We need a cheap pair of piston ring pliers for small garages and home mechanics. People still spread rings with their thumbs, then score the piston or snap the ring. This is the plain kind: it holds the ring by its two ends only, you squeeze with one hand and the ring opens, and there's no screw or lock. When the hand relaxes, the tool has to shut by itself, but I don't want more than 5 N of squeeze wasted on that.

It should take rings for 50 to 100 mm pistons, 1.2 to 6.4 mm thick and up to 4.2 mm wide radially, without swapping parts. The closed tips must go into the ring's free gap: about 5 mm on a 2 mm ring, 13 to 15 mm on a 6.4 mm one. We need to open the gap to 30 mm. The stiffest rings pull back with about 60 N at the ends, and that should take less than 80 N at the middle of the handles. Nothing may bend if someone squeezes with 100 N. Keep the two ring ends level within 0.3 mm so the ring isn't twisted. At rest it must be no longer than 190 mm, so it fits a tool tray, and no wider than 120 mm over the handles, so one hand gets round it. Keep it under 130 g. It will live in oily, damp drawers.

Plan on 100,000 a year. We're a press shop with a small moulding machine. There's no dip line for plastic, and assembly is quick bench work, so no machining and no setting by hand.

---

## What a ring asks of the tool

To pass over its piston, a ring must grow until its inside is as wide as its outside was. For a ring 4.2 mm wide, the gap is then about 2π × 4.2 = 26 mm, so the 30 mm target is sound. With seats on a radius of about 53 mm, 30 mm needs 2 × asin(15/53) = 33° between the levers.

Two loads count: 60 N at each ring end in normal use, and 100 N at mid-grip as abuse. The ring also has to stay flat while one seat design takes a fivefold range of thickness.

## Making a squeeze open the jaws

| Choice | Option | Result |
| --- | --- | --- |
| Levers | Crossed, like ordinary pliers | A squeeze shuts the jaws. Reversing it takes two more levers; even at 25 g each they break the 130 g limit |
| | **Uncrossed, one pivot** | A squeeze opens the jaws directly |
| Overlap at the pivot | Flat strips, one on the other | Ring floors 2.5 mm apart in height, against 0.3 mm allowed |
| | **Each lobe pressed out by half a thickness** | Both arms lie in one plane |
| Ring seat | Fixed slot, 6.4 mm high | A 1.2 mm ring has 5.2 mm of free play |
| | **Wedge, open to the outside** | Each thickness finds its own place |

Each lever keeps its handle and jaw on the same side of the centre line. At rest the handles stand 13° off that line and the tips touch. The open stop is the grips' inner end corners meeting, after 41°. The seats' inner edges are then about 38 mm apart at the wall.

## Levers from one strip

Both levers are 2.5 mm S355 strip. At 100 N, the weakest plain section is at the spring hole, 49 mm from mid-grip: 4,900 N mm on about 43 mm³ is 114 MPa, against a yield of 355. Each lever has about 2,440 mm² of face and weighs 48 g. In 3 mm strip the pair would gain 19 g, and the tool would pass 130 g.

The lobe's step starts at 16 mm radius on the raised side and 15 mm on the hollow side. Without that stagger, the strip would thin to about 1.6 mm on the slope. The lobe is coined to 2.45 mm, which keeps the strip's tolerance out of the pivot's end play.

One die makes both levers, with a change of pivot punch: 6 mm for the lever that turns, 4.1 mm for the one held fast.

## A wedge for rings from 1.2 to 6.4 mm

The lever's end is the seat's floor. A separate folded jaw gives the wall and a sloping roof. The roof starts 1.1 mm above the floor at the inner edge and rises 1 mm per mm outward. It dips 7° to the front, which draws the ring against the wall and makes the front edge about 0.5 mm lower.

A ring of thickness t stops (t + 0.5 − 1.1)/1 mm out from the inner edge. The closed jaws therefore need a gap of twice that, times cos 13°: 2.7 mm for a 2 mm ring, and about 11 mm for a 6.4 mm ring. A slope of 0.7 would need about 16 mm for the thickest rings, 1 to 3 mm more than they have. The steeper roof has its price: it raises the mouth from about 9 to nearly 13 mm and weakens the pinch by about a quarter, and the pinch is what holds thin rings. Thin rings have to be tested at this weaker pinch.

At 100 N of squeeze, a seat sees about 100 × 75.6/50.5 = 150 N. With friction of 0.15, the wedge lifts the roof's front edge with about 100 N, 7.3 mm ahead of the lip's root. On a strip 11.6 × 1.5 mm that is about 170 MPa at the surface, close to what soft DC01 bears (about 200), and a ring's corner doesn't spread its load over the whole strip. So the jaw is folded soft, then carbonitrided 0.3 mm deep; the core under the case sees about 100 MPa.

One rivet holds each jaw. A skirt folded over the lever's outer edge stops it turning, which saves a second rivet.

## A pivot that can't be clamped by mistake

The rivet's shoulder is 5.85 mm across and 2.60 mm long. The top lever turns on it, and the shoulder seats on the rear lever. Setting the tail clamps only the rear one. The end play is 0.15 mm bare and 0.13 mm once the lobe is plated. Strength doesn't size this rivet: 100 + 150 = 250 N on the 4.1 mm tail is 19 MPa in shear.

## Shutting without fighting the hand

A wire torsion spring hooks into a hole in each lever, so it needs no fasteners. It has 1.3 mm wire, four whole turns and 42° of preload. I estimate 75 N mm about the pivot when shut and 148 N mm fully squeezed. At mid-grip that is 75/66.5 = 1.1 N and 148/75.6 = 2.0 N.

## Pieces and processes at 100,000 tools a year

| Piece | Material | Process | What it asks of the shape |
| --- | --- | --- | --- |
| Lever, top lever | S355 strip, nickel-chrome | Progressive die: pierce, blank, step, coin | One thickness; no hole under 2.5 mm; rounded corners |
| Jaws, left and right | DC01, 1.5 mm, carbonitrided, nickel-chrome | Blank, fold, trim, harden, plate | Inside radii of 0.75 mm; a relief between skirt and lip |
| Pivot rivet | C10C, nickel | Cold headed; tail spun over | Steps that only get smaller from the head |
| Jaw rivets (2) | Steel, nickel | Bought: 3 × 8 mm, low round head, GB/T 871 | 3.2 mm holes, so the skirt places the jaw |
| Spring | 301 stainless wire | Wire former; ends bent at assembly | Straight ends until fitted |
| Grips (2) | Soft PVC | Moulded on the plated tang | 1.1 mm skin, 1.4 mm in front; three 4 mm keys; four pin marks behind |

The levers, jaws and rivets are plated before joining, so the overlapping faces are protected too.

## Order on the bench

1. Mould a grip on each plated lever.
2. Lay each jaw on its lever, skirt against the edge, and set its rivet.
3. Lap the lobes, put in the pivot rivet from the front and spin its tail down on the rear lever.
4. Hook the spring in from opposite faces and bend its ends over.
5. Oil the pivot and spread a sample ring.

## Check against the brief

| Target | Verdict |
| --- | --- |
| Rings 1.2 to 6.4 mm thick | Met for fit: the seats are 1.1 mm high inside and nearly 13 mm outside. The hold on thin rings is to be tested |
| 50 to 100 mm pistons | One pair of seats for all, but not shown at 50 mm: those ring ends turn most, and their hold at full opening has to be worked out |
| Tips enter the free gap | Met: 2.7 mm against 5 on a 2 mm ring, about 11 mm against 13 to 15 on a 6.4 mm one |
| Rings up to 4.2 mm wide | To be tested: a thin one, 2 × 4.2 mm on a 100 mm piston, is held by friction alone over much of the stroke. The friction needed has to be worked out first; if it's too much, the roof must dip more |
| Opens to 30 mm | Met: about 38 mm |
| 60 N ring, under 80 N of hand | Met: about 52 N at worst, jaws shut (60 × 56.3/66.5, plus the spring) |
| No bending at 100 N | Met by the sums for the pivot and the lever's plain sections; the lever's local peaks are estimated at up to 236 MPa, against 355. The jaw, where a ring's corner concentrates the load, and its rivet are to be tested |
| Ring ends level within 0.3 mm | Level as drawn, and the ring loads both halves alike. **Missed** if rocked through the end play, between the lobe's edge 10.5 mm behind the pivot and the rivet head's rim: 0.13 × (56 + 10.5)/(4.6 + 10.5) = 0.57 mm |
| Shuts by itself, under 5 N | 2.0 N at most by estimate, without the wave washer's friction; shutting with the washer and a dirty pivot to be tested |
| 190 mm long, 120 mm wide | Met: 169 and 107 mm |
| Under 130 g | Met by estimate: about 119 g, of which the levers are 96; strip 0.2 mm too thick would add 8 g |
| Oily, damp drawers | Plated or stainless metal; to be tested. Oil can harden soft PVC by drawing out its plasticiser, so the grips need an oil-resistant grade, not yet chosen |
| Cheap | Not costed: piece prices and bench time are still to be worked out. Die-made, with no machining; shoulder and skirt leave nothing to set by hand |

Less rock would need an end play that a headed rivet can't hold without some pivots being clamped. So before release the pivot rivet needs a longer shoulder, with a wave washer under its head to take up the play. The model still has the 2.60 mm shoulder and no washer. The washer's force has to be worked out first, because its height under that force sets the shoulder's length. Whether one washer can keep the lobes together under a ring and still let the spring shut the jaws is to be tested. Two more points remain. The seat floors are unhardened and will wear before the jaws. That stays open: the buyer has to say how many rings the tool must last, and a long life would need case-hardened lever tips. The roofs' inner edges need a trim after folding: a blanked edge stays square to the sheet and would lean about 1.1 mm inward, so the roofs would meet before the lever tips.

design.py (build123d, millimetres) builds the pieces and their assembly, and ends with product, the parts list, where each made piece names the folder of its shop programs. Its other words: bodies: what moves as one, the first standing still; joins: how the copies of a body hold; joints: a tree, each at 0 in the pose drawn; flexible: thin and springy; stops: copies that meet at the end of a range; springs: their two ends; order: each copy with the way it comes from, and how far; show: about six seconds of the product at work; stands: false if it is held, hung or bolted down; set: formed after fitting; yearly: how many are made in a year; spec: the ratings, loads, sizes and flows of such a product.

FILE: design.py
"""Piston ring expander pliers: two stamped levers that don't cross, so a squeeze parts the jaws."""
from math import asin, atan2, cos, degrees, hypot, pi, radians, sin, tan

from build123d import *


REST = 13  # each handle's angle off the centre line, jaws shut
SIN, COS = sin(radians(REST)), cos(radians(REST))

# Levers: origin on the pivot, handle along +x, z = 0 in the middle of the strip
LEVER_T = 2.5
TIP_IN, TIP_X, TIP_R = -55.6, -56.2, 1.25  # the tip is the ring seat's floor, and reaches past its roof
ARM_IN, ARM_OUT = 12.6, 25.7  # the tips meet on the centre line
TANG_Y, TANG_W = 22.1, 12.2
TANG_END, TANG_R = 115, 5.5
TANG_IN, TANG_OUT = TANG_Y - TANG_W / 2, TANG_Y + TANG_W / 2
LEVER_OUTLINE = [  # x, y, corner radius
    (TIP_IN, ARM_IN, TIP_R), (-21, ARM_IN, 22), (3.5, -19.5, 12), (18, TANG_IN, 11),
    (TANG_END, TANG_IN, TANG_R), (TANG_END, TANG_OUT, TANG_R),
    (15.5, TANG_OUT, 20), (0, 13.3, 5), (-11.5, ARM_OUT, 22), (TIP_X, ARM_OUT, TIP_R)]
STEP_R, STEP_W, STEP_FILLET = 16, 1, 0.8  # the lobe is pressed up to z = 0, so that both arms lie in one plane
STEP_STAGGER = 1  # the step's hollow side lies further in, so that the strip keeps its thickness
LOBE_T = 2.45  # coined, so that the strip's tolerance stays out of the end play
RIVET_AT, HOOK_AT, HOOK_HOLE = (-43.5, 19.5), (24.2, 19), 2.5
RIVET_HOLE = 3.2
PIVOT_HOLE, TAIL_HOLE = 6, 4.1  # the top lever turns on the rivet's shoulder, the other is fast on its tail
KEY_X, KEY_D = (60, 80, 100), 4  # holes in the tang that lock the grip on
COIN, COIN_L = 0.5, 13  # the outer edge is coined on both faces, to clear the jaw's fold

# Jaw: origin under its rivet, on the lever's face
JAW_T, JAW_BEND_R = 1.5, 0.75
JAW_REAR, JAW_IN, LIP_ROOT, JAW_CORNER_R = 6.2, -6.9, -4.5, JAW_T / 2
SKIRT_Y, SKIRT_DROP = ARM_OUT - RIVET_AT[1], LEVER_T  # the skirt lies against the lever's edge
RELIEF_Y = SKIRT_Y - JAW_BEND_R - JAW_T / 2  # the lip's edge stays clear of the skirt's fold
WALL_FOOT, WALL_LEAN = -6.8, 1  # the seat is deep enough for rings 4.2 wide
ROOF_DIP = 7  # degrees down toward the front, so that a ring's end is drawn against the wall
SEAT_LOW, SEAT_SLOPE = 1.1, 1  # the seat opens outward, and wedges piston rings 1.2 to 6.4 thick
ROOF_IN, ROOF_OUT = (-11.3, JAW_IN), (-12.4, 5.8)  # the roof's front corners
JAW_OUTLINE = [(JAW_REAR, JAW_IN), (JAW_REAR, 2 * SKIRT_Y), (LIP_ROOT, 2 * SKIRT_Y), (LIP_ROOT, RELIEF_Y),
               (WALL_FOOT - WALL_LEAN, RELIEF_Y), ROOF_OUT, ROOF_IN]

# Rivets: origin under the head; heads and tails as (diameter, height)
PIVOT_HEAD, RIVET_HEAD, HEAD_RIM = (9.2, 2), (6, 1.2), 0.3
PIVOT_TAIL, RIVET_TAIL = (6.5, 1.5), (4.8, 1.6)
END_PLAY = 0.15  # of the top lever before plating; the shoulder seats on the other lever and fixes it
SHOULDER_D, SHOULDER_L = PIVOT_HOLE - 0.15, LOBE_T + END_PLAY
RIVET_D = 3  # loose in its holes until it is set, so that the skirt alone places the jaw

# Grip: x as on the lever, y and z from the middle of the tang
GRIP_START, GRIP_EDGE_R = 30.5, 1.2
GRIP_LIP_R = 0.9
GRIP_WALL = 1.1
GRIP_FACE = 1.4  # the front skin is thicker: it fills first, and presses the tang on the mould's pins
PIN_X, PIN_D = (50, 70, 90, 110), 2.5  # the marks of those pins, on the back only

# Spring: origin in the middle of the coil
WIRE_D, COIL_R, COIL_X = 1.3, 4.3, 52.5
LEG_ANGLE, KINK_ANGLE, KINK_R = 16, 30, 3
CRANK_R, TAIL_R, TAIL_L = 2.6, 1.6, 7.2  # each end dips through its lever, and is bent over the hole's edge
TAIL_Z, TIP_Z = -2.55, -(LEVER_T + WIRE_D) / 2  # the tail's tip lies on the far face
COIL_TURNS = 4  # whole turns
LEG_Z = 3.5  # the legs clear the grips
PRELOAD = 42  # degrees that the legs stand wider when free
END_L = LEG_Z - CRANK_R - TAIL_Z + TAIL_L - TAIL_R * (2 - pi / 2)
COIL_ANGLE = 360 * COIL_TURNS + 180 - 2 * LEG_ANGLE
COIL_PITCH = 2 * LEG_Z * 360 / COIL_ANGLE

MID = LEG_Z + WIRE_D / 2  # height of the levers' middle plane


def rounded(corners):
    """A face from corners (x, y, radius)."""
    with BuildSketch(mode=Mode.PRIVATE) as outline:
        with BuildLine():
            FilletPolyline([c[:2] for c in corners], radius=[c[2] for c in corners], close=True)
        make_face()
    return outline.sketch


def stepped_strip():
    """The lever's strip as pressed: stepped round the pivot, and coined beside the jaw's rivet."""
    above, below = ([(0, lobe, 0), (r, lobe, STEP_FILLET), (r + STEP_W, arm, STEP_FILLET), (2 * TANG_END, arm, 0)]
                    for r, lobe, arm in ((STEP_R, LOBE_T, LEVER_T / 2), (STEP_R - STEP_STAGGER, 0, -LEVER_T / 2)))
    with BuildPart(mode=Mode.PRIVATE) as strip:
        with BuildSketch(Plane.XZ):
            add(rounded(below + above[::-1]))
        revolve(axis=Axis.Z)
        with BuildSketch(Plane.YZ.offset(RIVET_AT[0])):
            with Locations([(ARM_OUT, side * LEVER_T / 2) for side in (-1, 1)]):
                RegularPolygon(COIN, 4)
        extrude(amount=COIN_L / 2, both=True, mode=Mode.SUBTRACT)
    return strip.part


def make_lever(pivot_hole=TAIL_HOLE):
    with BuildPart() as lever:
        add(stepped_strip())
        extrude(rounded(LEVER_OUTLINE), 2 * LEVER_T, both=True, mode=Mode.INTERSECT)
        Hole(pivot_hole / 2)
        with Locations(RIVET_AT):
            Hole(RIVET_HOLE / 2)
        with Locations(HOOK_AT):
            Hole(HOOK_HOLE / 2)
        with Locations([(x, TANG_Y) for x in KEY_X]):
            Hole(KEY_D / 2)
    return lever.part


def make_top_lever():
    return make_lever(PIVOT_HOLE)


def jaw_base(rear=JAW_REAR, inner=JAW_IN, drop=SKIRT_DROP):
    """The base, with the skirt that keeps the jaw from turning on its rivet."""
    outer = SKIRT_Y + JAW_T
    section = rounded([(inner, 0, 0), (SKIRT_Y, 0, JAW_BEND_R), (SKIRT_Y, -drop, 0), (outer, -drop, 0),
                       (outer, JAW_T, JAW_BEND_R + JAW_T), (inner, JAW_T, 0)])
    return extrude(Plane.YZ.offset(LIP_ROOT) * section, rear - LIP_ROOT, dir=(1, 0, 0), mode=Mode.PRIVATE)


def seat_height(y):
    return SEAT_LOW + SEAT_SLOPE * (y - JAW_IN)


def lip_face(rise, depth):
    """Corners (x, z, radius) along the lip, depth above an underside whose wall is rise high."""
    wall, dip = atan2(rise, WALL_LEAN), radians(ROOF_DIP)
    foot = Vector(WALL_FOOT + depth * tan(wall / 2), depth)
    mitre = Vector(0, depth / cos((wall + dip) / 2)).rotate(Axis.Z, degrees(dip - wall) / 2)
    top = Vector(WALL_FOOT - WALL_LEAN, rise) + mitre
    return [(LIP_ROOT, depth, 0), (foot.X, foot.Y, JAW_BEND_R + JAW_T - depth), (top.X, top.Y, JAW_BEND_R + depth),
            (3 * WALL_FOOT, top.Y - (top.X - 3 * WALL_FOOT) * tan(dip), 0)]


def jaw_lip():
    """Wall and roof of the ring seat, wider than the jaw: a joggle that grows toward the outer edge."""
    extra = JAW_T * (hypot(1, SEAT_SLOPE) - 1)  # the sloping roof keeps its thickness
    sections = [Plane.XZ.offset(-y) * rounded(lip_face(seat_height(y), 0) + lip_face(seat_height(y) + extra, JAW_T)[::-1])
                for y in range(-7, 8, 2)]
    return loft(sections, mode=Mode.PRIVATE)


def make_right_jaw():
    lip, base = jaw_lip(), jaw_base()
    with BuildPart() as jaw:
        add([lip, base])
        extrude(rounded([(*p, JAW_CORNER_R) for p in JAW_OUTLINE]), lip.bounding_box().max.Z, both=True, mode=Mode.INTERSECT)
        split(bisect_by=Plane((*ROOF_OUT, seat_height(RELIEF_Y)), z_dir=(0, -1, -SEAT_SLOPE)))  # the roof's square end
        fillet(jaw.faces().sort_by(Axis.Z)[0].edges().filter_by(Axis.Y), JAW_CORNER_R)
        Hole(RIVET_HOLE / 2)
    return jaw.part


def make_left_jaw():
    return mirror(make_right_jaw(), Plane.XZ)


def dome(head):
    """The crown of a rivet's head, from its axis to its rim."""
    return TangentArc((0, head[1]), (head[0] / 2, HEAD_RIM), tangent=(1, 0))


def rivet(head, shank, tail):
    """A rivet as set: domed in front, spread flat behind. shank: its steps, as (diameter, length)."""
    corners, z = [], 0
    for d, length in [*shank, tail]:
        corners += [(d / 2, z), (d / 2, z - length)]
        z -= length
    with BuildPart() as part:
        with BuildSketch(Plane.XZ):
            with BuildLine():
                crown = dome(head)
                Polyline(crown @ 1, (head[0] / 2, 0), *corners, (0, z), crown @ 0)
            make_face()
        revolve(axis=Axis.Z)
        fillet(part.faces().sort_by(Axis.Z)[0].edges(), tail[1] * 2 / 3)
    return part.part


def make_pivot_rivet():
    return rivet(PIVOT_HEAD, [(SHOULDER_D, SHOULDER_L), (TAIL_HOLE, LOBE_T)], PIVOT_TAIL)


def make_jaw_rivet():
    return rivet(RIVET_HEAD, [(RIVET_D, JAW_T + LEVER_T)], RIVET_TAIL)


def tang(skin):
    """The tang's outline from the grip's mouth on, with a skin round it."""
    side, end, r = TANG_W / 2 + skin, TANG_END + skin, TANG_R + skin
    return rounded([(GRIP_START, -side, 0), (end, -side, r), (end, side, r), (GRIP_START, side, 0)])


def make_grip():
    with BuildPart() as grip:
        extrude(Pos(Z=-LEVER_T / 2 - GRIP_WALL) * tang(GRIP_WALL), GRIP_WALL + LEVER_T + GRIP_FACE)
        mouth = grip.faces().sort_by(Axis.X)[0].edges()
        fillet(grip.edges().filter_by(Plane.XY) - mouth, GRIP_EDGE_R)
        fillet(grip.faces().sort_by(Axis.X)[0].edges(), GRIP_LIP_R)
        with BuildSketch():
            add(tang(0))
            with Locations([(x, 0) for x in KEY_X]):
                Circle(KEY_D / 2, mode=Mode.SUBTRACT)
        extrude(amount=LEVER_T / 2, both=True, mode=Mode.SUBTRACT)
        with Locations([(x, 0) for x in PIN_X]):
            Cylinder(PIN_D / 2, 2 * LEVER_T, align=(Align.CENTER, Align.CENTER, Align.MAX), mode=Mode.SUBTRACT)
    return grip.part


def spring_leg():
    """Corners of the front leg: coil, kink, hook above the lever, hook below it, tip."""
    first = Vector(-1, 0).rotate(Axis.Z, -LEG_ANGLE)
    second = first.rotate(Axis.Z, -KINK_ANGLE)
    coil = Vector(0, COIL_R, LEG_Z).rotate(Axis.Z, -LEG_ANGLE)
    hook = Vector(HOOK_AT).rotate(Axis.Z, REST) + Vector(-COIL_X, (HOOK_HOLE - WIRE_D) / 2, LEG_Z)  # on the hole's outer side
    kink = coil + first * ((hook - coil).cross(second).Z / first.cross(second).Z)
    below = Vector(hook.X, hook.Y, TAIL_Z)
    return coil, kink, hook, below, below + second * TAIL_L + Vector(0, 0, TIP_Z - TAIL_Z)


def make_spring(fitted=True):
    """As fitted, or with its ends still straight, as they go through the levers."""
    coil, kink, hook, below, tip = spring_leg()
    way, down = (hook - kink).normalized(), Vector(0, 0, -1)
    turns = Helix(COIL_PITCH, 2 * LEG_Z, COIL_R, (0, 0, -LEG_Z)).rotate(Axis.Z, LEG_ANGLE - 90)
    with BuildPart() as spring:
        with BuildLine() as leg:
            FilletPolyline(coil, kink, hook - way * CRANK_R, radius=KINK_R)
            hole = TangentArc(hook - way * CRANK_R, hook + down * CRANK_R, tangent=way) @ 1
            end = FilletPolyline(hole, below, tip, radius=TAIL_R) if fitted else Line(hole, hole + down * END_L)
        with BuildSketch(Plane(end @ 1, z_dir=end % 1)):
            Circle(WIRE_D / 2)
        sweep(path=Wire([*leg.edges(), turns.edge(), *leg.line.rotate(Axis.X, 180).edges()]))
    return spring.part


if __name__ == "__main__":
    grip, jaw_rivet = make_grip(), make_jaw_rivet()
    middle = Pos(0, 0, MID)
    left, right = middle * Rot(Z=-REST), middle * Rot(Z=REST)
    left_jaw = left * Pos(RIVET_AT[0], -RIVET_AT[1], LEVER_T / 2)
    right_jaw = right * Pos(*RIVET_AT, LEVER_T / 2)
    assembly = Compound(children=[
        left * Rot(X=180) * make_lever(),  # Lever-1
        right * make_top_lever(),  # Top lever-1
        left * Pos(0, -TANG_Y) * grip,  # Grip-1
        right * Pos(0, TANG_Y) * grip,  # Grip-2
        left_jaw * make_left_jaw(),  # Left jaw-1
        right_jaw * make_right_jaw(),  # Right jaw-1
        left_jaw * Pos(0, 0, JAW_T) * jaw_rivet,  # Jaw rivet-1
        right_jaw * Pos(0, 0, JAW_T) * jaw_rivet,  # Jaw rivet-2
        middle * Pos(0, 0, SHOULDER_L) * make_pivot_rivet(),  # Pivot rivet-1
        middle * Pos(COIL_X, 0) * make_spring(),  # Spring-1
    ])

# The levers turn until the grips' inner corners meet on the centre line.
CORNER_X, CORNER_Y, CORNER_R = TANG_END - TANG_R, TANG_IN + TANG_R, TANG_R + GRIP_WALL
STROKE = 2 * (REST + degrees(atan2(CORNER_Y, CORNER_X) - asin(CORNER_R / hypot(CORNER_X, CORNER_Y))))
TAIL = spring_leg()[-1]

product = {
    "name": "Piston ring expander pliers",
    "yearly": 100000,
    "pieces": {
        "Lever": {"folder": "lever", "material": "structural steel S355", "finish": "chrome"},
        "Top lever": {"folder": "top_lever", "material": "structural steel S355", "finish": "chrome"},
        "Grip": {"folder": "grip", "material": "PVC", "finish": "#0a131b plastic"},  # soft, plasticised PVC
        # The jaws are folded soft, and then carbonitrided
        "Left jaw": {"folder": "left_jaw", "material": "steel DC01", "finish": "chrome"},
        "Right jaw": {"folder": "right_jaw", "material": "steel DC01", "finish": "chrome"},
        "Jaw rivet": {"bought": "solid rivet 3 x 8, low round head, GB/T 871", "material": "steel", "finish": "nickel", "set": True},
        "Pivot rivet": {"folder": "pivot_rivet", "material": "cold-heading steel C10C", "finish": "nickel", "set": True},
        "Spring": {"folder": "spring", "material": "stainless spring steel 301", "finish": "stainless steel",
                   "flexible": True, "set": True},
    },
    "bodies": {
        "left half": ["Lever-1", "Grip-1", "Left jaw-1", "Jaw rivet-1", "Pivot rivet-1"],
        "right half": ["Top lever-1", "Grip-2", "Right jaw-1", "Jaw rivet-2"],
    },
    "joins": [
        ["Grip-1", "Lever-1", "overmould"], ["Grip-2", "Top lever-1", "overmould"],
        ["Jaw rivet-1", "Lever-1", "stake"], ["Jaw rivet-2", "Top lever-1", "stake"],
        # A jaw is gripped by its rivet's head and swollen shank; the tail is upset on the lever only
        ["Jaw rivet-1", "Left jaw-1", "stake"], ["Jaw rivet-2", "Right jaw-1", "stake"],
        ["Pivot rivet-1", "Lever-1", "stake"],
    ],
    "joints": [{"name": "squeeze", "type": "hinge", "on": "left half", "moves": "right half",
                "at": [0, 0, MID], "axis": [0, 0, -1], "range": [0, STROKE]}],
    "stops": [{"joint": "squeeze", "at": 0, "between": ["Lever-1", "Top lever-1"]},
              {"joint": "squeeze", "at": STROKE, "between": ["Grip-1", "Grip-2"]}],
    "springs": [{"copy": "Spring-1", "from": ["left half", [COIL_X + TAIL.X, -TAIL.Y, MID - TAIL.Z]],
                 "to": ["right half", [COIL_X + TAIL.X, TAIL.Y, MID + TAIL.Z]]}],
    "order": [
        {"put": ["Lever-1"]},
        {"put": ["Grip-1"], "from": [COS, -SIN, 0], "travel": 90},  # moulded in place on the tang
        {"put": ["Left jaw-1"], "from": [0, 0, 1], "travel": 15},
        {"put": ["Jaw rivet-1"], "from": [0, 0, 1], "travel": 15},
        {"group": "right half", "steps": [
            {"put": ["Top lever-1"]},
            {"put": ["Grip-2"], "from": [COS, SIN, 0], "travel": 90},  # moulded in place likewise
            {"put": ["Right jaw-1"], "from": [0, 0, 1], "travel": 15},
            {"put": ["Jaw rivet-2"], "from": [0, 0, 1], "travel": 15}]},
        {"put": ["@right half"], "from": [0, 0, 1], "travel": 20},
        {"put": ["Pivot rivet-1"], "from": [0, 0, 1], "travel": 15},
        # The legs are sprung apart, and their ends go in from opposite faces and are bent over
        {"put": ["Spring-1"], "from": [1, 0, 0], "travel": 40},
    ],
    "show": [{"move": {"squeeze": 25}, "seconds": 1.5}, {"move": {"squeeze": 0}, "seconds": 1},
             {"move": {"squeeze": STROKE}, "seconds": 2}, {"move": {"squeeze": 0}, "seconds": 1.5}],
    "stands": False,  # it is held in the hand
    "spec": {"size": [170, 104, None], "grams": 119, "loads": [{"joint": "squeeze", "newtons": 100}]},
}
